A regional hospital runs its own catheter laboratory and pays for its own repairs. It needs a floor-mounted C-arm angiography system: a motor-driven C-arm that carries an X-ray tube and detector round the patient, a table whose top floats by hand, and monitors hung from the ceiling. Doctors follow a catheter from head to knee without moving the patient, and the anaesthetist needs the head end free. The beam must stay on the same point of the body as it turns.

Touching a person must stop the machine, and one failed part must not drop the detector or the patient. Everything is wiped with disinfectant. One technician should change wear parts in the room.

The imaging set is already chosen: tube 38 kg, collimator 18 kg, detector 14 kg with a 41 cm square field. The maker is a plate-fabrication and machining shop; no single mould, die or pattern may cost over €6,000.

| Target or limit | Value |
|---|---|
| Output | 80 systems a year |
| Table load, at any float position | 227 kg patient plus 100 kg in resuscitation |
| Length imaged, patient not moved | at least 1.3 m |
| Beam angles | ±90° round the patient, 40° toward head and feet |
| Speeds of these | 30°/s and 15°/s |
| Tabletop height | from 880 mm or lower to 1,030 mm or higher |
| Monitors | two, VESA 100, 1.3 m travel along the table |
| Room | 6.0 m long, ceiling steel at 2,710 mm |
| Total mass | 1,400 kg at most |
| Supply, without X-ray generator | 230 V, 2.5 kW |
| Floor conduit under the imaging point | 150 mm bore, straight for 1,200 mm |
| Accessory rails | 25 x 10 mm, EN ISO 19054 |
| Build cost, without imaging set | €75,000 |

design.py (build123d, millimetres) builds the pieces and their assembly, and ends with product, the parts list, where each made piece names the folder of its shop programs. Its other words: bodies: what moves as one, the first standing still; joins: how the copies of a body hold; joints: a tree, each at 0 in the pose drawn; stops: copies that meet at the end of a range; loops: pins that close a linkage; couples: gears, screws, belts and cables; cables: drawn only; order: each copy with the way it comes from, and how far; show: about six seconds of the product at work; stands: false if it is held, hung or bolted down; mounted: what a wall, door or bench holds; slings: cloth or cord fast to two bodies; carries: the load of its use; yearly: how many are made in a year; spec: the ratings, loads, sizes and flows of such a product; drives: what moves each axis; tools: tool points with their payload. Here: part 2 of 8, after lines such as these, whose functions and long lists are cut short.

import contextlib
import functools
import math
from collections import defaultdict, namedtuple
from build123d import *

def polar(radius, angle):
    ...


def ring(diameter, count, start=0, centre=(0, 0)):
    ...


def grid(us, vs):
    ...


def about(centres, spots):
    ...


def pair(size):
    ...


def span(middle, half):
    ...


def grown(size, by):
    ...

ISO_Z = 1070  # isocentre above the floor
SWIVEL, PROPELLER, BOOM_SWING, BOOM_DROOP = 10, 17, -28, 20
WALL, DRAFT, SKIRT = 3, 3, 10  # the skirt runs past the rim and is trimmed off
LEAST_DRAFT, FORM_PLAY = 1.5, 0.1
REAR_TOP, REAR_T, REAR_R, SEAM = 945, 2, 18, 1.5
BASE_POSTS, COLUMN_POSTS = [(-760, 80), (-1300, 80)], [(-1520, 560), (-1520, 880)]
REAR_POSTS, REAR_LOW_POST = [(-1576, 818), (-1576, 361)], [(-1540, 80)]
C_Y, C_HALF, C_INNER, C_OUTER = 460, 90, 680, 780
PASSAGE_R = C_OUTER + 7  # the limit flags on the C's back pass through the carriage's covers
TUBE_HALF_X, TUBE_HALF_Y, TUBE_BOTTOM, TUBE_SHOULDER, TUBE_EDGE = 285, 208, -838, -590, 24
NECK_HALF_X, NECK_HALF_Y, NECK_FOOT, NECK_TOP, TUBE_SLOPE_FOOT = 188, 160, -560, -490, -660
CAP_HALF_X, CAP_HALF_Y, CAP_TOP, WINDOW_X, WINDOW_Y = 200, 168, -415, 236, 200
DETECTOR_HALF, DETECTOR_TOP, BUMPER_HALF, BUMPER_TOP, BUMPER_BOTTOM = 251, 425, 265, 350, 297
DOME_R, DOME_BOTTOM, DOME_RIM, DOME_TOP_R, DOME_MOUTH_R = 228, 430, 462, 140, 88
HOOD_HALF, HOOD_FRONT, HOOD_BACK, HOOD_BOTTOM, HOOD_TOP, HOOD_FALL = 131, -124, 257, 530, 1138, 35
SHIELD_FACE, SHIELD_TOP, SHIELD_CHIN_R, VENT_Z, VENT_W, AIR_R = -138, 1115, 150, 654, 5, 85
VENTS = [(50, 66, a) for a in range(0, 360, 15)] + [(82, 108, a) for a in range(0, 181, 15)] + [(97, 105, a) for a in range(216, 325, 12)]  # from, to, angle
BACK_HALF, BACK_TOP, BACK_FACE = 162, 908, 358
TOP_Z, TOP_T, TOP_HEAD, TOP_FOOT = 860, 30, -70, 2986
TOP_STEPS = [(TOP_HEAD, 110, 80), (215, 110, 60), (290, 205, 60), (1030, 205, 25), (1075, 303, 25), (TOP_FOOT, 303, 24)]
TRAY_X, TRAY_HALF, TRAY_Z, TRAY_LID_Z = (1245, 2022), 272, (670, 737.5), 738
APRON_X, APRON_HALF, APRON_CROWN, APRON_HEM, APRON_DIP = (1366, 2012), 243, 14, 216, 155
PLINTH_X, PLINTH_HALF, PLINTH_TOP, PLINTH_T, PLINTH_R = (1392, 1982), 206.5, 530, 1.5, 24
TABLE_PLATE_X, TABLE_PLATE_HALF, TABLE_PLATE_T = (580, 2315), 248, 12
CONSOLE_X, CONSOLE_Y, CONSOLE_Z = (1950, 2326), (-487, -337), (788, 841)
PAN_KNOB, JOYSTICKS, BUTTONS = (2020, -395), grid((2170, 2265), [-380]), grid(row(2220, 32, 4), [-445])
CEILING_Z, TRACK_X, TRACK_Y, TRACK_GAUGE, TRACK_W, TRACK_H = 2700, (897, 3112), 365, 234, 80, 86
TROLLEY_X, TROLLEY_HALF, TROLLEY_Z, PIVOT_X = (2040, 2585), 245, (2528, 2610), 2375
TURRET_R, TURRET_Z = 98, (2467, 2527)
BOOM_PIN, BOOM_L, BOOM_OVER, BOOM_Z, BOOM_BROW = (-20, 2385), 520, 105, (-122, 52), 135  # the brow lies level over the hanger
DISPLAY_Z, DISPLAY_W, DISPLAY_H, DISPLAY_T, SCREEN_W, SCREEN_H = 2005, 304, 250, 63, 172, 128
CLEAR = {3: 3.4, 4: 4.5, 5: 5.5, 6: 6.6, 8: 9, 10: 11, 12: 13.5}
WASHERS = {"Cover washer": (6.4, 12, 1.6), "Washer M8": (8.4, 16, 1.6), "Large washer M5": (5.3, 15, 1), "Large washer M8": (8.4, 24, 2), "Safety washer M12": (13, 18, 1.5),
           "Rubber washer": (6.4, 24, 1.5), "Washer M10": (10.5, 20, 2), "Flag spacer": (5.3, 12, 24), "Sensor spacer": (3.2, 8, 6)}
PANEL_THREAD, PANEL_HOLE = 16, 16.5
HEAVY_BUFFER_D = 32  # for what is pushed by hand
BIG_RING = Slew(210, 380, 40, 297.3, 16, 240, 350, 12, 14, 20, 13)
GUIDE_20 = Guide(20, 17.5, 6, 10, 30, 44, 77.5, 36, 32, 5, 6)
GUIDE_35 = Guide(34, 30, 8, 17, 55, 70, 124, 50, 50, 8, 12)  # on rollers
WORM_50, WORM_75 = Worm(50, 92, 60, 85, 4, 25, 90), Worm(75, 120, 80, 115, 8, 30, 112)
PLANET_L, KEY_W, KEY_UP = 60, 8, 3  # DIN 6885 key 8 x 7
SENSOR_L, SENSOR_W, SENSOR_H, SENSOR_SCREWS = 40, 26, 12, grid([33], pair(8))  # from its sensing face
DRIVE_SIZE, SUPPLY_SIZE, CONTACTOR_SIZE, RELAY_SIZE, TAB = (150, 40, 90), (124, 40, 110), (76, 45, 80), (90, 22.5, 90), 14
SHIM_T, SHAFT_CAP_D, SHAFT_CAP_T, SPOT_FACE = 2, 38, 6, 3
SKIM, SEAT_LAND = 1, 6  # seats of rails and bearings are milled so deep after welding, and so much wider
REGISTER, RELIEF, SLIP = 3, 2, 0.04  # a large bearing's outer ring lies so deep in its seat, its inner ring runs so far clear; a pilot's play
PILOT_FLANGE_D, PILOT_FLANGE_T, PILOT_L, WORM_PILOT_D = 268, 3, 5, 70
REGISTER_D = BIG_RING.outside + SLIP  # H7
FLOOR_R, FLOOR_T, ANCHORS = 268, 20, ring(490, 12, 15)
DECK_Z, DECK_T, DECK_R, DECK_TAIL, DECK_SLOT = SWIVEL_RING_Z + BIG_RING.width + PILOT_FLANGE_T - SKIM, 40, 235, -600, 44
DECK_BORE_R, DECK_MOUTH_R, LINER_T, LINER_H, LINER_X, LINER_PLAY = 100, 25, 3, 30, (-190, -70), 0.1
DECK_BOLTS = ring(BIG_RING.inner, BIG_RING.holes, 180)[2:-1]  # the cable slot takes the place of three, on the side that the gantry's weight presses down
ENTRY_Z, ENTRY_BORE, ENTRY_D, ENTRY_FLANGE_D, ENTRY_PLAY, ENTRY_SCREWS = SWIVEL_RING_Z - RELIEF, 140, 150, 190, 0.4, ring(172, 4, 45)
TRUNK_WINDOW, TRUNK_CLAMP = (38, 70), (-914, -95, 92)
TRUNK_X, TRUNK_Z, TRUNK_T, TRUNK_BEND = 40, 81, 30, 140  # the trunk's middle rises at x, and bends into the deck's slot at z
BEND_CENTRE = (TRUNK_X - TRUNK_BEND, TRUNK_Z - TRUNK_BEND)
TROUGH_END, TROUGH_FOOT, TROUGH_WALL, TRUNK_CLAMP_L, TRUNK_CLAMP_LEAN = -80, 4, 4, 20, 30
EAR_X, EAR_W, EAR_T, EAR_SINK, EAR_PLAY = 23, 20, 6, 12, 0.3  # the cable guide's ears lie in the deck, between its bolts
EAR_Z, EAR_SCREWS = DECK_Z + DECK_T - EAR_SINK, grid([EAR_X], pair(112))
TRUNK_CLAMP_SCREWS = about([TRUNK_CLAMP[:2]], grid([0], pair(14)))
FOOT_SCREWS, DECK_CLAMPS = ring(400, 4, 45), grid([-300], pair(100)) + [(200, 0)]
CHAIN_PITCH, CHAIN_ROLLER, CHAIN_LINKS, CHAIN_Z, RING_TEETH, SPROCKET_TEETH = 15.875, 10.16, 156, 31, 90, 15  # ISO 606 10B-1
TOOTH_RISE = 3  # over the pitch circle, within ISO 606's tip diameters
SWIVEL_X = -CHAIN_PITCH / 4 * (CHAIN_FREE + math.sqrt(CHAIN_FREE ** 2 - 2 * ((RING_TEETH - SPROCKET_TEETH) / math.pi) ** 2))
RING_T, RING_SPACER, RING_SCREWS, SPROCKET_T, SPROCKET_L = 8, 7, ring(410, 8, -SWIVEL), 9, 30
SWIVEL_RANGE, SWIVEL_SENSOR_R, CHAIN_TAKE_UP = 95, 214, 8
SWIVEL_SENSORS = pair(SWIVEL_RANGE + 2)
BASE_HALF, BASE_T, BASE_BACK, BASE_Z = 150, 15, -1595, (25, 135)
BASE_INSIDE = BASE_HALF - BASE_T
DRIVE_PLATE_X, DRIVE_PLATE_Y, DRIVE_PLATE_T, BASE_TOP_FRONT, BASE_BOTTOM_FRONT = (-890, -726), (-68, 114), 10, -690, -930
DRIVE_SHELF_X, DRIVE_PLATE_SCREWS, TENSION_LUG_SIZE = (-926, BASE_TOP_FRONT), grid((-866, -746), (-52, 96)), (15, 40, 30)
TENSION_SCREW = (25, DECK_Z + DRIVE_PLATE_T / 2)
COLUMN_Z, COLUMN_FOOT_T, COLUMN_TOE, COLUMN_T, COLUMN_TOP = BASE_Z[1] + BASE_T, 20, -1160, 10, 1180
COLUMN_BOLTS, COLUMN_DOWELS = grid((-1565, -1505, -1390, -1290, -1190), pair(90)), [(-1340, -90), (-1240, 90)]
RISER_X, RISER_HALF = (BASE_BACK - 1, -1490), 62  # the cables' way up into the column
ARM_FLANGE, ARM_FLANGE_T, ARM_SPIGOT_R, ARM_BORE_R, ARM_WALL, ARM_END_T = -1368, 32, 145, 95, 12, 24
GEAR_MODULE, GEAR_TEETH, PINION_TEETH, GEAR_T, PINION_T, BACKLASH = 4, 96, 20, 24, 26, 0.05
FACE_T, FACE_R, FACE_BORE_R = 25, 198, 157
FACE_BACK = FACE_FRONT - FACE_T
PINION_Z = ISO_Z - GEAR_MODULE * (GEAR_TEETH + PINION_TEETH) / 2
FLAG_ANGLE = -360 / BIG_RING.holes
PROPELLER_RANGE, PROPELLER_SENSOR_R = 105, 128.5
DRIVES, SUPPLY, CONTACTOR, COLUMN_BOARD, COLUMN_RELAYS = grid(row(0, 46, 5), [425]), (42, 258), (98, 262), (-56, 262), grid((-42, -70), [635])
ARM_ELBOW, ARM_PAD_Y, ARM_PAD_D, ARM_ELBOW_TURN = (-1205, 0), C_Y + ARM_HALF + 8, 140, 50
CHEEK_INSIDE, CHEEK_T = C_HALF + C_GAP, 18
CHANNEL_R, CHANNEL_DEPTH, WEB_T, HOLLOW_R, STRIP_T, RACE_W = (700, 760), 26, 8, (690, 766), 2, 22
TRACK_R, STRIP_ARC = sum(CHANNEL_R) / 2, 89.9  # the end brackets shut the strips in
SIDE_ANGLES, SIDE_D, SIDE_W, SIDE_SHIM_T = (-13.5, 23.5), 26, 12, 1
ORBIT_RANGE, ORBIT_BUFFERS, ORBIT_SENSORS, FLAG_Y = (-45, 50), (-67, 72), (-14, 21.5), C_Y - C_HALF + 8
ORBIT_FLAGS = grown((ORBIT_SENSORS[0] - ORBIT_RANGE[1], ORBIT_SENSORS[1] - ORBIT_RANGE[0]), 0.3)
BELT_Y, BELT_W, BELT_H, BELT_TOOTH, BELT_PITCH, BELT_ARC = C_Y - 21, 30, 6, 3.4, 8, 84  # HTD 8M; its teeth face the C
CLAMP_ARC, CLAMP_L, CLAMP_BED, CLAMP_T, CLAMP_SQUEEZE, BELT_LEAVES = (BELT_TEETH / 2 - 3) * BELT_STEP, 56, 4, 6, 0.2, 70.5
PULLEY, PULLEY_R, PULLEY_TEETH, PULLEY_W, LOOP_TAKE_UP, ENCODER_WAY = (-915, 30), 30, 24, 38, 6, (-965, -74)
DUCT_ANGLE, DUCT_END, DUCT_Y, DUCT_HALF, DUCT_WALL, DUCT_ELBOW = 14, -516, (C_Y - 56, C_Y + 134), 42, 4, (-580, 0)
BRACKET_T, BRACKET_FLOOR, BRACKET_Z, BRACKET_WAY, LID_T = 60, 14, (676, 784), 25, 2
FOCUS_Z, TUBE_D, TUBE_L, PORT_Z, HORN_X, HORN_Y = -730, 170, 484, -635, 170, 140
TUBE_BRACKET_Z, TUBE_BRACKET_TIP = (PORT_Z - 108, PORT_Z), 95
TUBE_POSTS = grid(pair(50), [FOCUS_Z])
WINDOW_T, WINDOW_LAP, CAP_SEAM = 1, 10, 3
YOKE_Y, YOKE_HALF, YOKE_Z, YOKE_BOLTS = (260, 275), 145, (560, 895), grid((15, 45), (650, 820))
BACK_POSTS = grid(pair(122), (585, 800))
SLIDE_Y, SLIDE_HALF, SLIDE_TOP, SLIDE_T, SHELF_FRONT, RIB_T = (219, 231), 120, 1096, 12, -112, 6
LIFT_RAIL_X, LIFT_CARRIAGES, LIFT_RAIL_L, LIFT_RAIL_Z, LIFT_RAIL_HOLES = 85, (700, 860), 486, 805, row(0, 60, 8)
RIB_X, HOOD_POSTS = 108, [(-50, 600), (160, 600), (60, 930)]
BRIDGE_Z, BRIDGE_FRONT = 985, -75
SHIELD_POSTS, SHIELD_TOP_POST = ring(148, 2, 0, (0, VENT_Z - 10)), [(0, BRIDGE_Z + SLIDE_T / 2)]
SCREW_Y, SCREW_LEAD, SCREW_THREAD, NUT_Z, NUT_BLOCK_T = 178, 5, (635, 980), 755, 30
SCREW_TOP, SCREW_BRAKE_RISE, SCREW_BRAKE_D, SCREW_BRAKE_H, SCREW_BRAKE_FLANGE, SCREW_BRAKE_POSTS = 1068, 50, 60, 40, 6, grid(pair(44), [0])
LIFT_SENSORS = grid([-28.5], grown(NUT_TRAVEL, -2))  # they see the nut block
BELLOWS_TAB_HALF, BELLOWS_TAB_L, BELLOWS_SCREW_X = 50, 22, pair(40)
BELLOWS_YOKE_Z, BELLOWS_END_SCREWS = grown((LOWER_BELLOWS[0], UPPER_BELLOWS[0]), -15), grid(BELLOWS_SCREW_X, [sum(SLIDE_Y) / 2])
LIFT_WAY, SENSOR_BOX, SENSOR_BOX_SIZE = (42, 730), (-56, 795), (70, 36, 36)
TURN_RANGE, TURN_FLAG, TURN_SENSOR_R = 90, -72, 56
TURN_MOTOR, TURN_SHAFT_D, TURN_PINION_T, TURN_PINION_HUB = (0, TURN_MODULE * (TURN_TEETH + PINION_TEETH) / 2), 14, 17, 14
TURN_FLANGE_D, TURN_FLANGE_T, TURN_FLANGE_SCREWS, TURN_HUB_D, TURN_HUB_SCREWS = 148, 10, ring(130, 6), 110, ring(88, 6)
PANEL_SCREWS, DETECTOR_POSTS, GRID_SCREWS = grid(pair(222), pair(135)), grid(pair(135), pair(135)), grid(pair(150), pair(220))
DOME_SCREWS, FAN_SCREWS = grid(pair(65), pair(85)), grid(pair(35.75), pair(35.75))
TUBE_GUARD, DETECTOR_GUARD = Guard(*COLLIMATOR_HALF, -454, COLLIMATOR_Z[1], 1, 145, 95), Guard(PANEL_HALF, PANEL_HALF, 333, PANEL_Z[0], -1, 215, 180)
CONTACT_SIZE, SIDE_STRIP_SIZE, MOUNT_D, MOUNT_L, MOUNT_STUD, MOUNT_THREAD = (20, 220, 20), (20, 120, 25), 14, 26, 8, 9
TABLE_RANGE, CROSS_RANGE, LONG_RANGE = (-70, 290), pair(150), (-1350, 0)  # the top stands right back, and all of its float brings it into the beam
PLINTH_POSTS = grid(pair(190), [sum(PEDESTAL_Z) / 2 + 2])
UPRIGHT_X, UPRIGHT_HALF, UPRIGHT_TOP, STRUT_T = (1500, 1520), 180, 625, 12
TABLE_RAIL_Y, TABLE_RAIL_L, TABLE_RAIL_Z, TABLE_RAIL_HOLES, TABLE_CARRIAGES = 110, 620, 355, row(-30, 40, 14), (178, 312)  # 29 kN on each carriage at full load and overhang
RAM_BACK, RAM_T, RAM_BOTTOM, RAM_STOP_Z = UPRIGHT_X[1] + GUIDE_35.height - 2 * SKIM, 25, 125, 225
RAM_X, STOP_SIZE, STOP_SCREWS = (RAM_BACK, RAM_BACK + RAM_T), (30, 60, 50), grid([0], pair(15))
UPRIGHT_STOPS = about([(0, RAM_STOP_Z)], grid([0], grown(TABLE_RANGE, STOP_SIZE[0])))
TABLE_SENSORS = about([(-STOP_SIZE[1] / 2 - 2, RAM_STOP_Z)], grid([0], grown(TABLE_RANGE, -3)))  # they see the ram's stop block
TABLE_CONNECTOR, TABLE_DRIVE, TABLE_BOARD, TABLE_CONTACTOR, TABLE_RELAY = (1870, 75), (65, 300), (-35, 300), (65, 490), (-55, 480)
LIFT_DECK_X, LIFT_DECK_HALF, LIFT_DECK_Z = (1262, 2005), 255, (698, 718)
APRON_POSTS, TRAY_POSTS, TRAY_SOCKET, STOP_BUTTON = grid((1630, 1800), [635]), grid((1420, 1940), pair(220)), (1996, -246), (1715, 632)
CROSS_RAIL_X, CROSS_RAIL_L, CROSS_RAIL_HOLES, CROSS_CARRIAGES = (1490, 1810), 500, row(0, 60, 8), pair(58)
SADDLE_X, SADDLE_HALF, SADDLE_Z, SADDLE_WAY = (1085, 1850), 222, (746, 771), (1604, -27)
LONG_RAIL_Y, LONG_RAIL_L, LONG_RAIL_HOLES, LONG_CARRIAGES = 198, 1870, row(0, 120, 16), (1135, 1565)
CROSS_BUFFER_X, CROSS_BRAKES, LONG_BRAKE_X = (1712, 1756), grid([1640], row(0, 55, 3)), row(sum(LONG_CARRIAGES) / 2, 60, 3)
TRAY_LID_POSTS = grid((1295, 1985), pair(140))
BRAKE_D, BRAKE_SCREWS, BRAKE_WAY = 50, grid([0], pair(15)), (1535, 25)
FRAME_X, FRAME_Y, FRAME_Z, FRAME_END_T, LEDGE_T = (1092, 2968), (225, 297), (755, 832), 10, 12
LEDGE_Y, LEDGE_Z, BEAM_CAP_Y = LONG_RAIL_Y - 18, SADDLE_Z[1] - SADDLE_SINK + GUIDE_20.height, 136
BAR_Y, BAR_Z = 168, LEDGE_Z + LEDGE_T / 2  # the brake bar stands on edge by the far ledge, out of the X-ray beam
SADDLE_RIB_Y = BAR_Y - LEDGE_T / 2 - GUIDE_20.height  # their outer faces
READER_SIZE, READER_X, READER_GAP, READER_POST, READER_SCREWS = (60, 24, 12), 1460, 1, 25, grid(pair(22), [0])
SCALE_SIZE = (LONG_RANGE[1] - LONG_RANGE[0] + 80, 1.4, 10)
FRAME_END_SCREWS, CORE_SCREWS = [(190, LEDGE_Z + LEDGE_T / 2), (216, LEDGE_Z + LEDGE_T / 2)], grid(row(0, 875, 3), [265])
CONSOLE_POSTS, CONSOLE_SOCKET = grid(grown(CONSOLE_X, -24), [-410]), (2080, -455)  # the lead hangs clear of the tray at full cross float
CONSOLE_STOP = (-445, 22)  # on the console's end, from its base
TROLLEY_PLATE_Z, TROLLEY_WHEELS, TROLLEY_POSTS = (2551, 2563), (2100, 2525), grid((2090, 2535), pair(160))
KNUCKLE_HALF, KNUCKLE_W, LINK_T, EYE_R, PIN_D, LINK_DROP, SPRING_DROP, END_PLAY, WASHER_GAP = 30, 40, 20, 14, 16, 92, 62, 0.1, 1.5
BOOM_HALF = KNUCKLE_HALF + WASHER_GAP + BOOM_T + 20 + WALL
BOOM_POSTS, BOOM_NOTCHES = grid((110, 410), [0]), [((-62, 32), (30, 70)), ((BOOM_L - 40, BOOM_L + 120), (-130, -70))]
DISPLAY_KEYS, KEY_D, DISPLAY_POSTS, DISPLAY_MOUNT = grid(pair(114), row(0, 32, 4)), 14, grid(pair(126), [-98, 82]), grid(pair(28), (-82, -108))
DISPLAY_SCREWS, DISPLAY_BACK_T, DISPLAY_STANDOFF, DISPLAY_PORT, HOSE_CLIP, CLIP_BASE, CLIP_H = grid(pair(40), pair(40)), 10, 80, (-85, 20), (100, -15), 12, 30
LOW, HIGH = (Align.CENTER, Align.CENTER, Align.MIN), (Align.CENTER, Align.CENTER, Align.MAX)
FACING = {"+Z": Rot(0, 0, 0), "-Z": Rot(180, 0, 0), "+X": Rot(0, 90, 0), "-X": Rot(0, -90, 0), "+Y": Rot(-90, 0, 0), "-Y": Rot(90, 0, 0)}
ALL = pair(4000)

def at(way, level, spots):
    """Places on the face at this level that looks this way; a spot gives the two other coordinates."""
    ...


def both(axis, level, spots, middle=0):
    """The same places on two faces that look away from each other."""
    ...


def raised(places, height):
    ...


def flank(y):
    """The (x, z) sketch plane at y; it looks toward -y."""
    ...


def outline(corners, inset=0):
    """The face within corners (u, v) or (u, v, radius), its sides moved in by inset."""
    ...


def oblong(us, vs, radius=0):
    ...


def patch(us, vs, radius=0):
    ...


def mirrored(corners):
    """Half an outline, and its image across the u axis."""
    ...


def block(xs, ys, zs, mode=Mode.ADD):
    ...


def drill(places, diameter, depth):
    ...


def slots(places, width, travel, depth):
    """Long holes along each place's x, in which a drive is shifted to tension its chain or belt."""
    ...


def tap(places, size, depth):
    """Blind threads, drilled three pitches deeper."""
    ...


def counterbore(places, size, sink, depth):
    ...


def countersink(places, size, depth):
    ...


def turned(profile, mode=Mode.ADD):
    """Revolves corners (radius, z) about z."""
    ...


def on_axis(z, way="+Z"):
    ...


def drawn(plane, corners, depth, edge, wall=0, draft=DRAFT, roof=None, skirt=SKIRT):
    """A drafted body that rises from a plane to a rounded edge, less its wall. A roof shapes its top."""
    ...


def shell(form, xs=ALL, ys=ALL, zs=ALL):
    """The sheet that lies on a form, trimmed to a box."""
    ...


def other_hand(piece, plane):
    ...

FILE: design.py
@functools.cache
def tube_form(wall):
    half = [(TUBE_HALF_Y, TUBE_BOTTOM, 70), (TUBE_HALF_Y, TUBE_SHOULDER, 45), (NECK_HALF_Y, NECK_FOOT, 12), (NECK_HALF_Y, NECK_TOP + 70, 45)]
    slope = (TUBE_HALF_X - NECK_HALF_X) / (NECK_TOP - TUBE_SLOPE_FOOT)
    front = [(-50, -900), (TUBE_HALF_X, -900), (TUBE_HALF_X, TUBE_SLOPE_FOOT, 60), (NECK_HALF_X - 100 * slope, NECK_TOP + 100), (-50, NECK_TOP + 100)]
    roof = Solid.extrude(flank(300) * outline(front, wall), (0, -600, 0))
    return drawn(Plane.YZ, half + [(-y, z, r) for y, z, r in half[::-1]], TUBE_HALF_X + 10, TUBE_EDGE, wall, roof=roof)


@functools.cache
def tube_half():
    with BuildPart() as cover:
        shell(tube_form, (0.6, 400), zs=(-900, NECK_TOP))
        drill(at("+X", TUBE_HALF_X, TUBE_POSTS), CLEAR[6], WALL)
    return cover.part


def tube_notch():
    """Where the bracket enters the tube's covers."""
    return patch((-4, BRACKET_T + LID_T + 4), grown(TUBE_BRACKET_Z, 4))


def make_tube_cover_right():
    with BuildPart() as cover:
        add(tube_half())
        extrude(flank(TUBE_HALF_Y + 5) * tube_notch(), amount=30, mode=Mode.SUBTRACT)
    return cover.part


def make_tube_cover_left():
    with BuildPart() as cover:
        mirror(tube_half(), about=Plane.YZ)
        extrude(flank(TUBE_HALF_Y + 5) * tube_notch(), amount=30, mode=Mode.SUBTRACT)
    return cover.part


def tube_cap_form(wall):
    return drawn(Plane.XY.offset(NECK_TOP), oblong(pair(CAP_HALF_X), pair(CAP_HALF_Y), 40), CAP_TOP - NECK_TOP, 22, wall)


def cap_holes(guard):
    drill(raised([mount * MOUNT_END for mount in guard_mounts(guard)], WALL + 1), CLEAR[4], WALL + 2)


def make_tube_cap():
    with BuildPart() as cap:
        shell(tube_cap_form, zs=(NECK_TOP + CAP_SEAM, 0))
        cap_holes(TUBE_GUARD)
        extrude(Plane.XY.offset(CAP_TOP) * patch(pair(WINDOW_X / 2), pair(WINDOW_Y / 2), 6), amount=-WALL, mode=Mode.SUBTRACT)
    return cap.part


def make_beam_window():
    with BuildPart() as pane:
        with BuildSketch():
            RectangleRounded(WINDOW_X + 2 * WINDOW_LAP, WINDOW_Y + 2 * WINDOW_LAP, 6)
        extrude(amount=WINDOW_T)
    return pane.part


def detector_cover_form(wall):
    return drawn(Plane.XY.offset(BUMPER_TOP), oblong(pair(DETECTOR_HALF), pair(DETECTOR_HALF), 22), DETECTOR_TOP - BUMPER_TOP, 12, wall)


def make_detector_cover():
    with BuildPart() as cover:
        shell(detector_cover_form, zs=(BUMPER_TOP - CAP_SEAM, ISO_Z))
        drill(on_axis(DETECTOR_TOP), TURN_FLANGE_D + 6, WALL)
        drill(at("+Z", DETECTOR_TOP, DETECTOR_POSTS), CLEAR[6], WALL)
    return cover.part


def detector_cap_form(wall):
    return drawn(Plane((0, 0, BUMPER_TOP), (1, 0, 0), (0, 0, -1)), oblong(pair(BUMPER_HALF), pair(BUMPER_HALF), 28), BUMPER_TOP - BUMPER_BOTTOM, 16, wall)


def make_detector_cap():
    with BuildPart() as cap:
        shell(detector_cap_form, zs=(0, BUMPER_TOP))
        cap_holes(DETECTOR_GUARD)
    return cap.part


def dome_form(wall):
    lean = math.tan(math.radians(DRAFT))
    half = [(-wall, DOME_BOTTOM - SKIRT - wall), (DOME_R + SKIRT * lean, DOME_BOTTOM - SKIRT - wall), (DOME_R - 2, DOME_RIM, 12), (DOME_TOP_R, HOOD_BOTTOM, 12), (-wall, HOOD_BOTTOM)]
    with BuildPart() as form:
        revolve(Plane.XZ * outline(half, wall), Axis.Z)
    return form.part


def make_dome():
    with BuildPart() as dome:
        shell(dome_form, zs=(DOME_BOTTOM, ISO_Z))
        drill(on_axis(HOOD_BOTTOM), 2 * DOME_MOUTH_R, WALL)
        drill(at("+Z", HOOD_BOTTOM, [TURN_MOTOR]), 48, WALL)
        drill(at("+Z", HOOD_BOTTOM, DOME_SCREWS), CLEAR[6], WALL)
    return dome.part


@functools.cache
def hood_form(wall):
    side = [(HOOD_FRONT, HOOD_BOTTOM - 40, 20), (HOOD_BACK + 40, HOOD_BOTTOM - 40, 20), (HOOD_BACK + 40, HOOD_TOP - HOOD_FALL, 20), (HOOD_FRONT, HOOD_TOP, 24)]
    return drawn(Plane.YZ, side, HOOD_HALF, 10, wall, LEAST_DRAFT)


@functools.cache
def make_hood_right():
    with BuildPart() as hood:
        shell(hood_form, (0.3, 400), (-400, HOOD_BACK), (HOOD_BOTTOM + 0.5, 2 * ISO_Z))
        drill(at("-Y", HOOD_FRONT - 1, [(0, VENT_Z)]), 2 * AIR_R, 12)
        drill(at("-Y", HOOD_FRONT - 1, SHIELD_TOP_POST), 24, 12)
        drill(at("+X", HOOD_HALF, HOOD_POSTS), CLEAR[6], WALL)
    return hood.part


def make_hood_left():
    return other_hand(make_hood_right(), Plane.YZ)


def shield_form(wall):
    front = [(-HOOD_HALF, SHIELD_TOP, 16), (-HOOD_HALF, VENT_Z - 14, 40), (0, VENT_Z - 14 - HOOD_HALF, SHIELD_CHIN_R), (HOOD_HALF, VENT_Z - 14, 40), (HOOD_HALF, SHIELD_TOP, 16)]
    return drawn(flank(HOOD_FRONT), front, HOOD_FRONT - SHIELD_FACE, 9, wall)


def make_shield():
    with BuildPart() as shield:
        shell(shield_form, ys=(-400, HOOD_FRONT - 0.5))
        with BuildSketch(flank(SHIELD_FACE + WALL + 1)):
            for start, end, angle in VENTS:
                with Locations(Pos(0, VENT_Z) * Rot(0, 0, angle) * Pos((start + end) / 2, 0)):
                    SlotCenterToCenter(end - start, VENT_W)
        extrude(amount=WALL + 1, mode=Mode.SUBTRACT)
        drill(at("-Y", SHIELD_FACE, SHIELD_POSTS + SHIELD_TOP_POST), CLEAR[6], WALL)
    return shield.part


def lift_back_form(wall):
    return drawn(Plane.ZX.offset(HOOD_BACK), oblong((HOOD_BOTTOM, BACK_TOP), pair(BACK_HALF), 28), BACK_FACE - HOOD_BACK, 18, wall)


def lift_back_window():
    return patch((-3, BRACKET_T + LID_T + 3), grown(BRACKET_Z, 3), 4)


def make_lift_back():
    with BuildPart() as cover:
        shell(lift_back_form, ys=(HOOD_BACK + 3, C_Y))
        extrude(flank(BACK_FACE) * lift_back_window(), amount=WALL, mode=Mode.SUBTRACT)
        drill(at("+Y", BACK_FACE, BACK_POSTS), CLEAR[6], WALL)
    return cover.part


# ======== Skin of the table

def tabletop_form(wall):
    return drawn(Plane.XY.offset(TOP_Z - TOP_T), mirrored(TOP_STEPS), TOP_T, 16, wall)


def make_tabletop_skin():
    with BuildPart() as skin:
        shell(tabletop_form, zs=(TOP_Z - TOP_T, ISO_Z))
    return skin.part


def tray_form(wall):
    return drawn(Plane((0, 0, TRAY_Z[1]), (1, 0, 0), (0, 0, -1)), oblong(TRAY_X, pair(TRAY_HALF), 24), TRAY_Z[1] - TRAY_Z[0], 10, wall)


def tray_window():
    return patch(grown(PLINTH_X, -8), pair(200), 20)


def make_tray():
    with BuildPart() as tray:
        shell(tray_form, zs=(0, TRAY_Z[1]))
        extrude(Plane.XY.offset(TRAY_Z[0]) * tray_window(), amount=WALL, mode=Mode.SUBTRACT)
        drill(at("-Z", TRAY_Z[0], TRAY_POSTS), CLEAR[6], WALL)
        drill(at("-Z", TRAY_Z[0], [TRAY_SOCKET]), PANEL_HOLE, WALL)
    return tray.part


def make_tray_lid():
    """Shuts the pedestal and sheds spills over the tray's rim. Its slots, and what the top uncovers of its window, lie over the closed deck."""
    travel, (brake_x, brake_y) = CROSS_RANGE[1] + 2, CROSS_BRAKES[-1]
    with BuildPart() as lid:
        with BuildSketch(Plane.XY.offset(TRAY_LID_Z)):
            add(patch(grown(TRAY_X, 1), pair(TRAY_HALF + 1), 25))
            add(patch(CROSS_RAIL_X, CROSS_RANGE), mode=Mode.SUBTRACT)
            for x in CROSS_RAIL_X:
                add(patch(span(x, GUIDE_20.width / 2 + 2), pair(travel + CROSS_CARRIAGES[1] + GUIDE_20.length / 2), 3), mode=Mode.SUBTRACT)
            add(patch(span(brake_x, BRAKE_D / 2 + 2), pair(travel + brake_y + BRAKE_D / 2), 25), mode=Mode.SUBTRACT)
            add(patch((SADDLE_WAY[0] - 8, CROSS_BUFFER_X[1] + HEAVY_BUFFER_D / 2 + 2), pair(travel + 1.5 * HEAVY_BUFFER_D), 12), mode=Mode.SUBTRACT)
        extrude(amount=LID_T)
        drill(at("-Z", TRAY_LID_Z, TRAY_LID_POSTS), CLEAR[6], LID_T)
    return lid.part


@functools.cache
def apron_form(wall):
    left, right = grown(APRON_X, 20)
    middle = sum(APRON_X) / 2
    plan = [(left, 50), (left, APRON_CROWN - APRON_HALF), (middle - 190, -APRON_HALF, 1200), (middle + 190, -APRON_HALF, 1200), (right, APRON_CROWN - APRON_HALF), (right, 50)]
    roof = Solid.extrude(outline(plan, wall), (0, 0, ISO_Z))
    return drawn(Plane.XZ, oblong(APRON_X, (APRON_DIP - 60, TRAY_Z[0] + 60), 40), APRON_HALF + 10, 24, wall, roof=roof)


def apron_hem():
    """What is cut from the apron's lower edge, which dips in the middle."""
    left, right = grown(APRON_X, 20)
    middle = sum(APRON_X) / 2
    return outline([(left, APRON_HEM), (middle - 255, APRON_HEM, 200), (middle, APRON_DIP - 22, 420), (middle + 255, APRON_HEM, 200), (right, APRON_HEM), (right, 100), (left, 100)])


@functools.cache
def make_apron_near():
    with BuildPart() as apron:
        shell(apron_form, ys=(-400, -0.3), zs=(APRON_DIP - 10, TRAY_Z[0] - SEAM))
        extrude(Plane.XZ * apron_hem(), amount=400, mode=Mode.SUBTRACT)
        drill(at("-Y", -APRON_HALF, APRON_POSTS), CLEAR[6], WALL)
    return apron.part


def make_apron_far():
    with BuildPart() as apron:
        mirror(make_apron_near(), about=Plane.XZ)
        drill(at("+Y", APRON_HALF, [STOP_BUTTON]), PANEL_HOLE, WALL)
    return apron.part


def make_plinth():
    plan = oblong(pair((PLINTH_X[1] - PLINTH_X[0]) / 2), pair(PLINTH_HALF), PLINTH_R + PLINTH_T)
    with BuildPart() as plinth:
        with BuildSketch(Plane.XY.offset(TABLE_PLATE_T + SEAM)):
            add(outline(plan))
            add(outline(plan, PLINTH_T), mode=Mode.SUBTRACT)
            add(patch(ALL, (-0.5, 400)), mode=Mode.SUBTRACT)
        extrude(amount=PLINTH_TOP - TABLE_PLATE_T - SEAM)
        drill(at("-Y", -PLINTH_HALF, PLINTH_POSTS), CLEAR[6], PLINTH_T)
    return plinth.part


CONSOLE_STOP_SEAT = Pos(CONSOLE_X[1], 0, CONSOLE_Z[0]) * Rot(0, -DRAFT, 0) * at("+X", 0, [CONSOLE_STOP])[0]


def console_form(wall):
    return drawn(Plane.XY.offset(CONSOLE_Z[0]), oblong(CONSOLE_X, CONSOLE_Y, 20), CONSOLE_Z[1] - CONSOLE_Z[0], 10, wall)


def make_console_shell():
    with BuildPart() as console:
        shell(console_form, zs=(CONSOLE_Z[0] + FORM_PLAY, ISO_Z))
        drill(at("+Z", CONSOLE_Z[1], [PAN_KNOB] + JOYSTICKS + BUTTONS), PANEL_HOLE, WALL)
        drill(at("+Z", CONSOLE_Z[1], CONSOLE_POSTS), CLEAR[6], WALL)
        drill(raised([CONSOLE_STOP_SEAT], 1), PANEL_HOLE, WALL + 2)
    return console.part


# ======== Skin of the suspension

def trolley_cover_form(wall):
    return drawn(Plane((0, 0, TROLLEY_Z[1]), (1, 0, 0), (0, 0, -1)), oblong(TROLLEY_X, pair(TROLLEY_HALF), 24), TROLLEY_Z[1] - TROLLEY_Z[0], 12, wall)


def make_trolley_cover():
    with BuildPart() as cover:
        shell(trolley_cover_form, zs=(0, TROLLEY_Z[1]))
        drill(at("-Z", TROLLEY_Z[0], [(PIVOT_X, 0)]), 2 * TURRET_R + 6, WALL)
        drill(at("-Z", TROLLEY_Z[0], TROLLEY_POSTS), CLEAR[6], WALL)
    return cover.part


@functools.cache
def boom_form(wall):
    (start, end), (low, high) = grown((0, BOOM_L), BOOM_OVER), BOOM_Z
    brow = [(end, high + BOOM_BROW * math.tan(math.radians(BOOM_DROOP)), 35), (end - BOOM_BROW, high, 120)]
    return drawn(Plane.XZ, [(start, high, 55), (start, low, 55), (end, low, 55), *brow], BOOM_HALF, 22, wall)


@functools.cache
def boom_half():
    with BuildPart() as cover:
        shell(boom_form, ys=(-400, -0.3))
        for xs, zs in BOOM_NOTCHES:
            block(xs, pair(KNUCKLE_HALF + 2), zs, Mode.SUBTRACT)
        drill(at("-Y", -BOOM_HALF, BOOM_POSTS), CLEAR[6], WALL)
    return cover.part


CLIP_SEAT = Pos(0, 0, BOOM_Z[0]) * Rot(-DRAFT, 0, 0) * at("-Z", 0, [HOSE_CLIP])[0]


def make_boom_cover_near():
    with BuildPart() as cover:
        add(boom_half())
        drill(raised([CLIP_SEAT], 1), CLEAR[6], WALL + 2)
    return cover.part


def make_boom_cover_far():
    return other_hand(boom_half(), Plane.XZ)


def display_corners():
    half, top = DISPLAY_W / 2, DISPLAY_H / 2
    return [(-half, -top, 20), (half, -top, 20), (half, top - 15, 30), (0, top + 15, 600), (-half, top - 15, 30)]


def display_form(wall):
    return drawn(Plane.XY, display_corners(), DISPLAY_T, 10, wall)


def make_display_shell():
    with BuildPart() as display:
        shell(display_form, zs=(FORM_PLAY, 400))
        extrude(Plane.XY.offset(DISPLAY_T) * patch(pair(SCREEN_W / 2), pair(SCREEN_H / 2), 4), amount=-WALL, mode=Mode.SUBTRACT)
        drill(at("+Z", DISPLAY_T, DISPLAY_KEYS), KEY_D + 1, WALL)
        drill(at("+Z", DISPLAY_T, DISPLAY_POSTS), CLEAR[6], WALL)
    return display.part


# ======== Seats that pieces, screws and cables share

def seat(origin, x_dir, z_dir):
    return Location(Plane(origin, x_dir, z_dir))


def holes_of(places, spots, height=0):
    """The spots of a part's own drawing, on each of its places."""
    return [place * Pos(*spot, height) for place in places for spot in spots]


def on_c(angle):
    """Turns the middle of the C to this angle."""
    return Rot(0, angle, 0)


def tabs(size):
    return grid(pair((size[0] + TAB) / 2), [0])


def worm_bolts(size):
    return ring(size.circle, size.bolts, 180 / size.bolts)


GUIDE_CLAMP = Pos(BEND_CENTRE[0], 0, BEND_CENTRE[1]) * Rot(0, TRUNK_CLAMP_LEAN, 0) * Pos(0, 0, TRUNK_BEND) * Pos(*TRUNK_CLAMP).inverse()
GUIDE_CLAMP_FEET = [GUIDE_CLAMP * place for place in at("-Z", DECK_Z, TRUNK_CLAMP_SCREWS)]
SWIVEL_DRIVE = Pos(SWIVEL_X, 0, DECK_Z + DRIVE_PLATE_T) * Rot(0, 0, 180)
PROPELLER_DRIVE = seat((FACE_BACK, 0, PINION_Z), (0, 0, -1), (-1, 0, 0))
PROPELLER_DRIVE_BOLTS = [spot for spot in worm_bolts(WORM_75) if spot[0] > -40]  # the bearing covers the other two
GEAR_SEAT = on_axis(ARM_FLANGE - GEAR_T, "+X")[0]
ORBIT_DRIVE = seat((PULLEY[0], C_Y + CHEEK_INSIDE - WORM_50.width, PULLEY[1]), (-1, 0, 0), (0, 1, 0))
SWIVEL_LIMITS = [Rot(0, 0, a) * Pos(SWIVEL_SENSOR_R, 0, DECK_Z) * FACING["-Z"] for a in SWIVEL_SENSORS]
PROPELLER_LIMITS = [Pos(0, 0, ISO_Z) * Rot(a, 0, 0) * seat((FACE_BACK, 0, PROPELLER_SENSOR_R), (0, 0, 1), (-1, 0, 0)) for a in span(FLAG_ANGLE - 90, PROPELLER_RANGE + 3)]
ORBIT_SENSOR_SEATS = [on_c(a) * seat((-PASSAGE_R, C_Y - CHEEK_INSIDE, 0), (-1, 0, 0), (0, 1, 0)) for a in ORBIT_SENSORS]
ORBIT_LIMITS = raised(ORBIT_SENSOR_SEATS, WASHERS["Sensor spacer"][2])  # in line with the flags
LIFT_LIMITS = [seat((x, SLIDE_Y[0], z), (-1, 0, 0), (0, -1, 0)) for x, z in LIFT_SENSORS]
BELLOWS_ON_YOKE = [at("-Y", YOKE_Y[0], grid(BELLOWS_SCREW_X, [z])) for z in BELLOWS_YOKE_Z]
BELLOWS_ON_SLIDE = [at("-Z", HOOD_BOTTOM, BELLOWS_END_SCREWS), at("+Z", SLIDE_TOP, BELLOWS_END_SCREWS)]
SENSOR_BOX_SEAT = seat((SENSOR_BOX[0], SLIDE_Y[0], SENSOR_BOX[1]), (0, 0, 1), (0, -1, 0))
TURN_LIMITS = [Rot(0, 0, a) * Pos(TURN_SENSOR_R, 0, HOOD_BOTTOM + SLIDE_T) for a in span(TURN_FLAG, TURN_RANGE + 12)]
SCREW_BRAKE_SEAT = Pos(0, SCREW_Y, BRIDGE_Z + SLIDE_T + SCREW_BRAKE_RISE)
TABLE_LIMITS = [seat((UPRIGHT_X[1], y, z), (0, -1, 0), (1, 0, 0)) for y, z in TABLE_SENSORS]
SIDE_SEATS = {side: [on_c(a) * seat((2 - TRACK_R, C_Y + side * CHEEK_INSIDE, 0), (-1, 0, 0), (0, -side, 0)) for a in SIDE_ANGLES] for side in (-1, 1)}
FLOOR_Y = C_HALF - CHANNEL_DEPTH  # of the channels, from the C's middle plane
ORBIT_STOPS = [on_c(a) * place for a, place in zip(ORBIT_BUFFERS, both("Y", FLOOR_Y, [(-TRACK_R, 0)], C_Y))]
FLAG_SEATS = [on_c(a) * at("-X", -C_OUTER, [(FLAG_Y, 0)])[0] for a in ORBIT_FLAGS]
CLAMP_SEATS = [on_c(a) * at("-X", -C_OUTER, [(BELT_Y, 0)])[0] for a in pair(CLAMP_ARC)]
BELT_CLAMP_SCREWS = grid(pair(12), pair(BELT_W / 2 + 9))
ARM_ELBOW_SEAT = seat((ARM_ELBOW[0], ARM_PAD_Y, ARM_ELBOW[1]), (1, 0, 0), (0, 1, 0)) * Rot(0, 0, ARM_ELBOW_TURN)
DUCT_ELBOW_SEAT = seat((DUCT_ELBOW[0], DUCT_Y[1], DUCT_ELBOW[1]), (0, 0, -1), (0, 1, 0))
DRIVE_SEATS = at("-X", FACE_BACK, DRIVES)
SUPPLY_SEAT, CONTACTOR_SEAT, COLUMN_BOARD_SEAT = at("-X", FACE_BACK, [SUPPLY, CONTACTOR, COLUMN_BOARD])
SAFETY_RELAY_SEAT, GUARD_RELAY_SEAT = at("-X", FACE_BACK, COLUMN_RELAYS)
TABLE_DRIVE_SEAT, TABLE_BOARD_SEAT, TABLE_CONTACTOR_SEAT, TABLE_RELAY_SEAT = at("-X", UPRIGHT_X[0], [TABLE_DRIVE, TABLE_BOARD, TABLE_CONTACTOR, TABLE_RELAY])
COLUMN_EARTHS = [seat((FACE_BACK, -10, 532), (0, 1, 0), (-1, 0, 0)), seat((FACE_BACK, -105, 600), (0, 0, 1), (-1, 0, 0))]  # earth lugs
UPRIGHT_EARTHS = [seat((UPRIGHT_X[0], -10, 420), (0, 1, 0), (-1, 0, 0)), seat((UPRIGHT_X[0], 134, 485), (0, 0, -1), (-1, 0, 0))]
CHEEK_EARTH, TUBE_EARTH = seat((-975, C_Y - CHEEK_INSIDE, -70), (0, 0, 1), (0, 1, 0)), seat((88, 125, PORT_Z), (0, 1, 0), (0, 0, -1))
RAM_EARTH = seat((1420, 60, LIFT_DECK_Z[0]), (0, 1, 0), (0, 0, -1))
LIFT_CARRIAGE_SCREWS = about(grid(pair(LIFT_RAIL_X), LIFT_CARRIAGES), grid(pair(GUIDE_20.across / 2), pair(GUIDE_20.along / 2)))
RAM_SCREWS = about(grid(pair(TABLE_RAIL_Y), TABLE_CARRIAGES), grid(pair(GUIDE_35.across / 2), pair(GUIDE_35.along / 2)))
CROSS_SCREWS = about(grid(CROSS_RAIL_X, CROSS_CARRIAGES), grid(pair(GUIDE_20.across / 2), pair(GUIDE_20.along / 2)))
LONG_SCREWS = about(grid(LONG_CARRIAGES, pair(LONG_RAIL_Y)), grid(pair(GUIDE_20.along / 2), pair(GUIDE_20.across / 2)))
LIFT_RAIL_SCREWS = grid(pair(LIFT_RAIL_X), [LIFT_RAIL_Z + z for z in LIFT_RAIL_HOLES])
TABLE_RAIL_SCREWS = grid(pair(TABLE_RAIL_Y), [TABLE_RAIL_Z + z for z in TABLE_RAIL_HOLES])
LIFT_SEATS = [oblong(span(x, GUIDE_20.rail_w / 2 + SEAT_LAND), grown((HOOD_BOTTOM, SLIDE_TOP), 12), 10) for x in pair(LIFT_RAIL_X)]
UPRIGHT_SEATS = [oblong(span(y, GUIDE_35.rail_w / 2 + SEAT_LAND), (TABLE_RAIL_Z - TABLE_RAIL_L / 2 - 3, UPRIGHT_TOP + 12), 10) for y in pair(TABLE_RAIL_Y)]

RAM_SEATS = [oblong(span(y, GUIDE_35.width / 2 + 2), (RAM_BOTTOM - 12, TABLE_CARRIAGES[1] + GUIDE_35.length / 2 + 12), 10) for y in pair(TABLE_RAIL_Y)]
DECK_SEATS = [oblong(span(x, half), pair(LIFT_DECK_HALF + 12), 10) for x, half in [*grid(CROSS_RAIL_X, [GUIDE_20.rail_w / 2 + SEAT_LAND]), (CROSS_BRAKES[0][0], BRAKE_D / 2 + 2)]]
UPRIGHT_STOP_SEATS, RAM_STOP_SEATS = at("+X", UPRIGHT_X[1], UPRIGHT_STOPS), at("-X", RAM_X[0], [(0, RAM_STOP_Z)])
CROSS_STOPS = grid(CROSS_BUFFER_X, grown(CROSS_RANGE, HEAVY_BUFFER_D))
FRAME_MID, FRAME_L, TRACK_MID, PLINTH_MID = sum(FRAME_X) / 2, FRAME_X[1] - FRAME_X[0], sum(TRACK_X) / 2, sum(PLINTH_X) / 2
LONG_SEATS = [oblong(span(x, 62), span(y, GUIDE_20.width / 2 + 14), 10) for x, y in grid(LONG_CARRIAGES, pair(LONG_RAIL_Y))]
CROSS_SEATS = [oblong(span(x, BRAKE_D / 2 + 2), pair(CROSS_CARRIAGES[1] + 42), 10) for x in (*CROSS_RAIL_X, CROSS_BRAKES[0][0])]
LONG_BRAKE_SEATS = [seat((x, SADDLE_RIB_Y, BAR_Z), (0, 0, 1), (0, 1, 0)) for x in LONG_BRAKE_X]
READER_SEAT = Pos(READER_X, SCALE_SIZE[1] + READER_GAP + READER_SIZE[1] / 2 - LEDGE_Y, SADDLE_Z[1])
BAR_SCREWS = grid([BAR_Y], span(BAR_Z, 13))
END_PLATE_SCREWS = [(side * y, z) for side in (-1, 1) for y, z in FRAME_END_SCREWS] + BAR_SCREWS


MOUNT_END = Pos(0, 0, MOUNT_L) * Rot(0, DRAFT, 0)  # the spring leans with the cap's wall


def guard_mounts(guard):
    return [seat((side * guard.half_x, y, guard.level), (0, 0, guard.up), (side, 0, 0)) for side in (-1, 1) for y in pair(guard.mount_y)]


def guard_sides(guard):
    return [seat((x * guard.half_x, y * guard.half_y, guard.level), (0, 0, guard.up), (x, y, 0)) for x, y in ((0, 1), (-1, 0), (0, -1), (1, 0))]


def gear_outline(module, teeth):
    """Involute teeth of 20 degrees, one of them on +x."""
    pitch, pressure = module * teeth / 2, math.radians(20)
    base, root, tip = pitch * math.cos(pressure), pitch - 1.25 * module, pitch + module

    def half(radius):
        slant = math.acos(min(base / radius, 1))
        return math.degrees((math.pi / 2 - BACKLASH) / teeth + math.tan(pressure) - pressure - math.tan(slant) + slant)

    start, edges = max(base, root), []
    blend = 0.34 * module if root < base else 0  # the hob rounds the root
    foot = half(root) + math.degrees(blend / root)
    radii = [start + (tip - start) * (k / 5) ** 1.5 for k in range(6)]
    for k in range(teeth):
        mid, step = k * 360 / teeth, 360 / teeth
        for side in (-1, 1):
            edges.append(Edge.make_spline([Vector(polar(r, mid + side * half(r))) for r in radii]))
            if root < base:
                flank_foot, flank_top = (Vector(polar(r, mid + side * half(base))) for r in (root + 1.65 * blend, base))
                edges += [Edge.make_line(flank_foot, flank_top), Edge.make_tangent_arc(flank_foot, flank_foot - flank_top, polar(root, mid + side * foot))]
        edges.append(Edge.make_three_point_arc(polar(tip, mid - half(tip)), polar(tip, mid), polar(tip, mid + half(tip))))
        edges.append(Edge.make_three_point_arc(polar(root, mid + foot), polar(root, mid + step / 2), polar(root, mid + step - foot)))
    face = Face(Wire.combine(edges, 1e-6)[0])
    return face if face.normal_at().Z > 0 else -face


def pitch_radius(teeth):
    return CHAIN_PITCH / 2 / math.sin(math.pi / teeth)


def sprocket_outline(teeth):
    """Roller seats with flanks that open by 60 degrees, one seat on +x."""
    seat_r, radius = CHAIN_ROLLER / 2 + 0.1, pitch_radius(teeth)
    apex, tip = radius - 2 * seat_r, radius + TOOTH_RISE
    gap = [(tip, (apex - tip) * math.tan(math.pi / 6), 0), (apex, 0, seat_r), (tip, (tip - apex) * math.tan(math.pi / 6), 0)]
    return outline([(*tuple(Vector(u, v).rotate(Axis.Z, k * 360 / teeth))[:2], r) for k in range(teeth) for u, v, r in gap])


def keyed_bore(diameter, key=(KEY_W, KEY_UP)):
    Cylinder(diameter / 2, 400, mode=Mode.SUBTRACT)
    block((0, diameter / 2 + key[1] + 0.3), pair(key[0] / 2), pair(200), Mode.SUBTRACT)


def skim(plane, seats, way=-1):
    for corners in seats:
        extrude(plane * outline(corners), amount=way * SKIM, mode=Mode.SUBTRACT)


# ======== Swivel and base

def make_floor_plate():
    with BuildPart() as plate:
        with BuildSketch():
            Circle(FLOOR_R)
            Circle(ENTRY_D / 2 + ENTRY_PLAY, mode=Mode.SUBTRACT)  # over the floor's conduit
        extrude(amount=FLOOR_T)
        drill(on_axis(FLOOR_T), REGISTER_D, REGISTER)  # the bearing's seat
        drill(on_axis(FLOOR_T), 2 * FACE_BORE_R, REGISTER + RELIEF)
        countersink(at("+Z", FLOOR_T, ANCHORS), 12, FLOOR_T)
        drill(at("+Z", FLOOR_T, ring(BIG_RING.outer, BIG_RING.holes)), 12, FLOOR_T)
        drill(at("+Z", FLOOR_T, RING_SCREWS), 8, FLOOR_T)
        drill(at("+Z", FLOOR_T, ENTRY_SCREWS), 5, FLOOR_T)
    return plate.part


def shim(bore, outside, circle, holes, hole):
    """Lifts one ring of a bearing, so that the other runs clear."""
    with BuildPart() as washer:
        with BuildSketch():
            Circle(outside / 2)
            Circle(bore / 2, mode=Mode.SUBTRACT)
            with PolarLocations(circle / 2, holes):
                Circle(hole / 2, mode=Mode.SUBTRACT)
        extrude(amount=SHIM_T)
    return washer.part


def make_pilot_ring():
    """Centres the deck or the propeller gear in a large bearing's bore, and lifts it clear of the outer ring."""
    pilot, flange = (BIG_RING.bore - SLIP) / 2, PILOT_FLANGE_T / 2
    end = flange + PILOT_L
    with BuildPart() as spigot:
        turned(mirrored([(ARM_BORE_R, end), (pilot - 1, end), (pilot, end - 1), (pilot, flange), (PILOT_FLANGE_D / 2, flange)]))
        drill(at("+Z", flange, ring(BIG_RING.inner, BIG_RING.holes)), CLEAR[12], PILOT_FLANGE_T)
    return spigot.part


def make_ring_sprocket():
    with BuildPart() as sprocket:
        extrude(sprocket_outline(RING_TEETH), amount=RING_T)
        drill(on_axis(RING_T), BIG_RING.outside + 0.6, RING_T)
        drill(at("+Z", RING_T, RING_SCREWS), CLEAR[8], RING_T)
    return sprocket.part


def deck_way(inset=0):
    """The deck's bore and cable slot, with a round mouth between them."""
    with BuildSketch() as opening:
        Circle(DECK_BORE_R - inset)
        add(outline(mirrored([(DECK_TAIL - 10, 104), (-320, DECK_SLOT, 200), (0, DECK_SLOT)]), inset))
        fillet(opening.vertices().filter_by(lambda v: -DECK_BORE_R < v.X < -1), DECK_MOUTH_R + inset)
    return opening.sketch


def ear_seats():
    return [patch(span(x, EAR_W / 2), grown(sorted((y, math.copysign(DECK_BORE_R - EAR_W / 2, y))), EAR_W / 2), EAR_W / 2) for x, y in EAR_SCREWS]


def deck_outline():
    with BuildSketch() as plan:
        Circle(DECK_R)
        add(patch((DECK_TAIL, 0), pair(BASE_INSIDE)))
        with Locations(*[polar(DECK_R, a) for a in SWIVEL_SENSORS]):
            Circle(24)  # ears for the limit sensors
        add(deck_way(), mode=Mode.SUBTRACT)
    return plan.face()


def make_deck():
    with BuildPart() as deck:
        extrude(Plane.XY.offset(DECK_Z) * deck_outline(), amount=DECK_T)
        drill(on_axis(DECK_Z, "-Z"), PILOT_FLANGE_D + 2 * SEAT_LAND, SKIM)  # the pilot ring's seat and register
        drill(on_axis(DECK_Z, "-Z"), BIG_RING.bore, SKIM + PILOT_L + 1)
        counterbore(at("+Z", DECK_Z + DECK_T, DECK_BOLTS), 12, BIG_RING.sink, DECK_T)
        drill(at("+Z", DECK_Z + DECK_T, DECK_CLAMPS), CLEAR[6], DECK_T)  # for the mill's screws
        for pocket in ear_seats():
            extrude(Plane.XY.offset(EAR_Z) * pocket, amount=EAR_SINK, mode=Mode.SUBTRACT)
        tap(at("+Z", EAR_Z, EAR_SCREWS), 6, 11)
        tap(at("+Z", DECK_Z + DECK_T, FOOT_SCREWS), 4, 12)
        tap(holes_of(SWIVEL_LIMITS, SENSOR_SCREWS), 3, 9)
    return deck.part


def make_cable_liner():
    """One of two like halves: a smooth nylon wall between the cables and the deck's cut edges."""
    with BuildPart() as liner:
        with BuildSketch():
            add(deck_way(LINER_PLAY))
            add(deck_way(LINER_PLAY + LINER_T), mode=Mode.SUBTRACT)
            add(patch(LINER_X, (0, DECK_R)), mode=Mode.INTERSECT)
        extrude(amount=LINER_H / 2, both=True)
    return liner.part


def make_cable_guide():
    """An open trough that turns with the stand, and bears the clamp that the trunk hangs from."""
    (x, y, z), half, bed, top = TRUNK_CLAMP, TRUNK_WINDOW[1] / 2, TRUNK_BEND - TRUNK_T / 2, EAR_Z + EAR_T
    round_end, at_clamp = EAR_W / 2 - EAR_PLAY, GUIDE_CLAMP * flank(y).location
    ear = span(EAR_X, round_end)
    with BuildPart() as guide:
        with BuildSketch(Plane.XZ):
            add(patch((TROUGH_END, ear[1]), (TROUGH_FOOT, top)))
            with Locations(BEND_CENTRE):
                Circle(bed - TROUGH_WALL, mode=Mode.SUBTRACT)
        extrude(amount=half + TROUGH_WALL, both=True)
        extrude(at_clamp * patch(span(x, TRUNK_CLAMP_L / 2 + EAR_T), (DECK_Z - EAR_T, z), TROUGH_WALL), amount=half + TROUGH_WALL, both=True)
        block(ear, pair(DECK_BORE_R - 10), (top - 3 * EAR_T, top))
        extrude(Plane.XY.offset(EAR_Z) * patch(ear, pair(EAR_SCREWS[1][1] + round_end), round_end), amount=EAR_T)
        with BuildSketch(Plane.XZ):
            add(patch(ALL, ALL))
            with Locations(BEND_CENTRE):
                Circle(bed, mode=Mode.SUBTRACT)
        extrude(amount=half, both=True, mode=Mode.SUBTRACT)
        extrude(at_clamp * patch(span(x, TRUNK_CLAMP_L / 2 + EAR_PLAY), (DECK_Z, ALL[1])), amount=2 * half, both=True, mode=Mode.SUBTRACT)
        drill(at("+Z", top, EAR_SCREWS) + raised(GUIDE_CLAMP_FEET, EAR_T), CLEAR[6], EAR_T)
    return guide.part


def make_base_side():
    nose, deck_top = -200, DECK_Z + DECK_T - 4
    side = [(BASE_BACK, BASE_Z[0]), (-560, BASE_Z[0]), (-520, DECK_Z - 14, 30), (nose, DECK_Z - 14), (nose, deck_top), (-480, deck_top, 200), (-620, BASE_Z[1], 60), (BASE_BACK, BASE_Z[1])]
    with BuildPart() as plate:
        extrude(Plane.XZ * outline(side), amount=BASE_T / 2, both=True)
        drill(at("+Y", BASE_T / 2, BASE_POSTS + REAR_LOW_POST), 6, BASE_T)
    return plate.part


def riser():
    return patch((RISER_X[0] - 30, RISER_X[1]), pair(RISER_HALF), 20)


def make_base_top():
    with BuildPart() as plate:
        with BuildSketch(Plane.XY.offset(BASE_Z[1])):
            add(patch((BASE_BACK, BASE_TOP_FRONT), pair(BASE_HALF - 6)))
            add(patch((-1140, -722), (-85, 118), 15), mode=Mode.SUBTRACT)  # the swivel drive goes in here
            add(riser(), mode=Mode.SUBTRACT)
        extrude(amount=BASE_T)
        drill(at("+Z", COLUMN_Z, COLUMN_BOLTS), 12, BASE_T)
        drill(at("+Z", COLUMN_Z, COLUMN_DOWELS), 10, BASE_T)
    return plate.part


def make_base_bottom():
    with BuildPart() as plate:
        block((BASE_BACK, BASE_BOTTOM_FRONT), pair(BASE_INSIDE), (BASE_Z[0] + 8, BASE_Z[0] + 16))
    return plate.part


def make_drive_shelf():
    with BuildPart() as shelf:
        with BuildSketch(Plane.XY.offset(DECK_Z - DRIVE_PLATE_T)):
            add(patch(DRIVE_SHELF_X, pair(BASE_INSIDE)))
            add(patch(span(SWIVEL_X, 48), pair(44), 22), mode=Mode.SUBTRACT)  # for the sprocket and the gearbox's screws
        extrude(amount=DRIVE_PLATE_T)
        drill(at("+Z", DECK_Z, DRIVE_PLATE_SCREWS), 10, DRIVE_PLATE_T)
        drill(at("+Z", DECK_Z, TRUNK_CLAMP_SCREWS), CLEAR[6], DRIVE_PLATE_T)
    return shelf.part


def make_tension_lug():
    (length, width, height), (y, z) = TENSION_LUG_SIZE, TENSION_SCREW
    with BuildPart() as lug:
        block((DRIVE_SHELF_X[1], DRIVE_SHELF_X[1] + length), span(y, width / 2), span(z, height / 2))
        drill(at("-X", DRIVE_SHELF_X[1], [TENSION_SCREW]), 8, length)
    return lug.part


def make_drive_plate():
    """Carries the swivel drive. The lug's screw pushes it back to tension the chain, and four screws clamp it from above."""
    with BuildPart() as plate:
        extrude(Plane.XY.offset(DECK_Z) * patch(DRIVE_PLATE_X, DRIVE_PLATE_Y, 12), amount=DRIVE_PLATE_T)
        drill([SWIVEL_DRIVE], 36, DRIVE_PLATE_T)
        drill(holes_of([SWIVEL_DRIVE], worm_bolts(WORM_50)), CLEAR[8], DRIVE_PLATE_T)
        slots(at("+Z", DECK_Z + DRIVE_PLATE_T, DRIVE_PLATE_SCREWS), CLEAR[10], CHAIN_TAKE_UP, DRIVE_PLATE_T)
    return plate.part


def make_shaft_cap():
    with BuildPart() as cap:
        Cylinder(SHAFT_CAP_D / 2, SHAFT_CAP_T, align=LOW)
        chamfer(cap.edges().sort_by(Axis.Z)[-1], 1)
        countersink(on_axis(SHAFT_CAP_T), 8, SHAFT_CAP_T)
    return cap.part


# ======== Column and propeller

def make_column_foot():
    with BuildPart() as plate:
        with BuildSketch(Plane.XY.offset(COLUMN_Z)):
            add(patch((BASE_BACK, COLUMN_TOE), pair(BASE_HALF + 8)))
            add(riser(), mode=Mode.SUBTRACT)
        extrude(amount=COLUMN_FOOT_T)
        drill(at("-Z", COLUMN_Z, COLUMN_BOLTS), CLEAR[12], COLUMN_FOOT_T)
        drill(at("-Z", COLUMN_Z, COLUMN_DOWELS), 10, COLUMN_FOOT_T)
    return plate.part
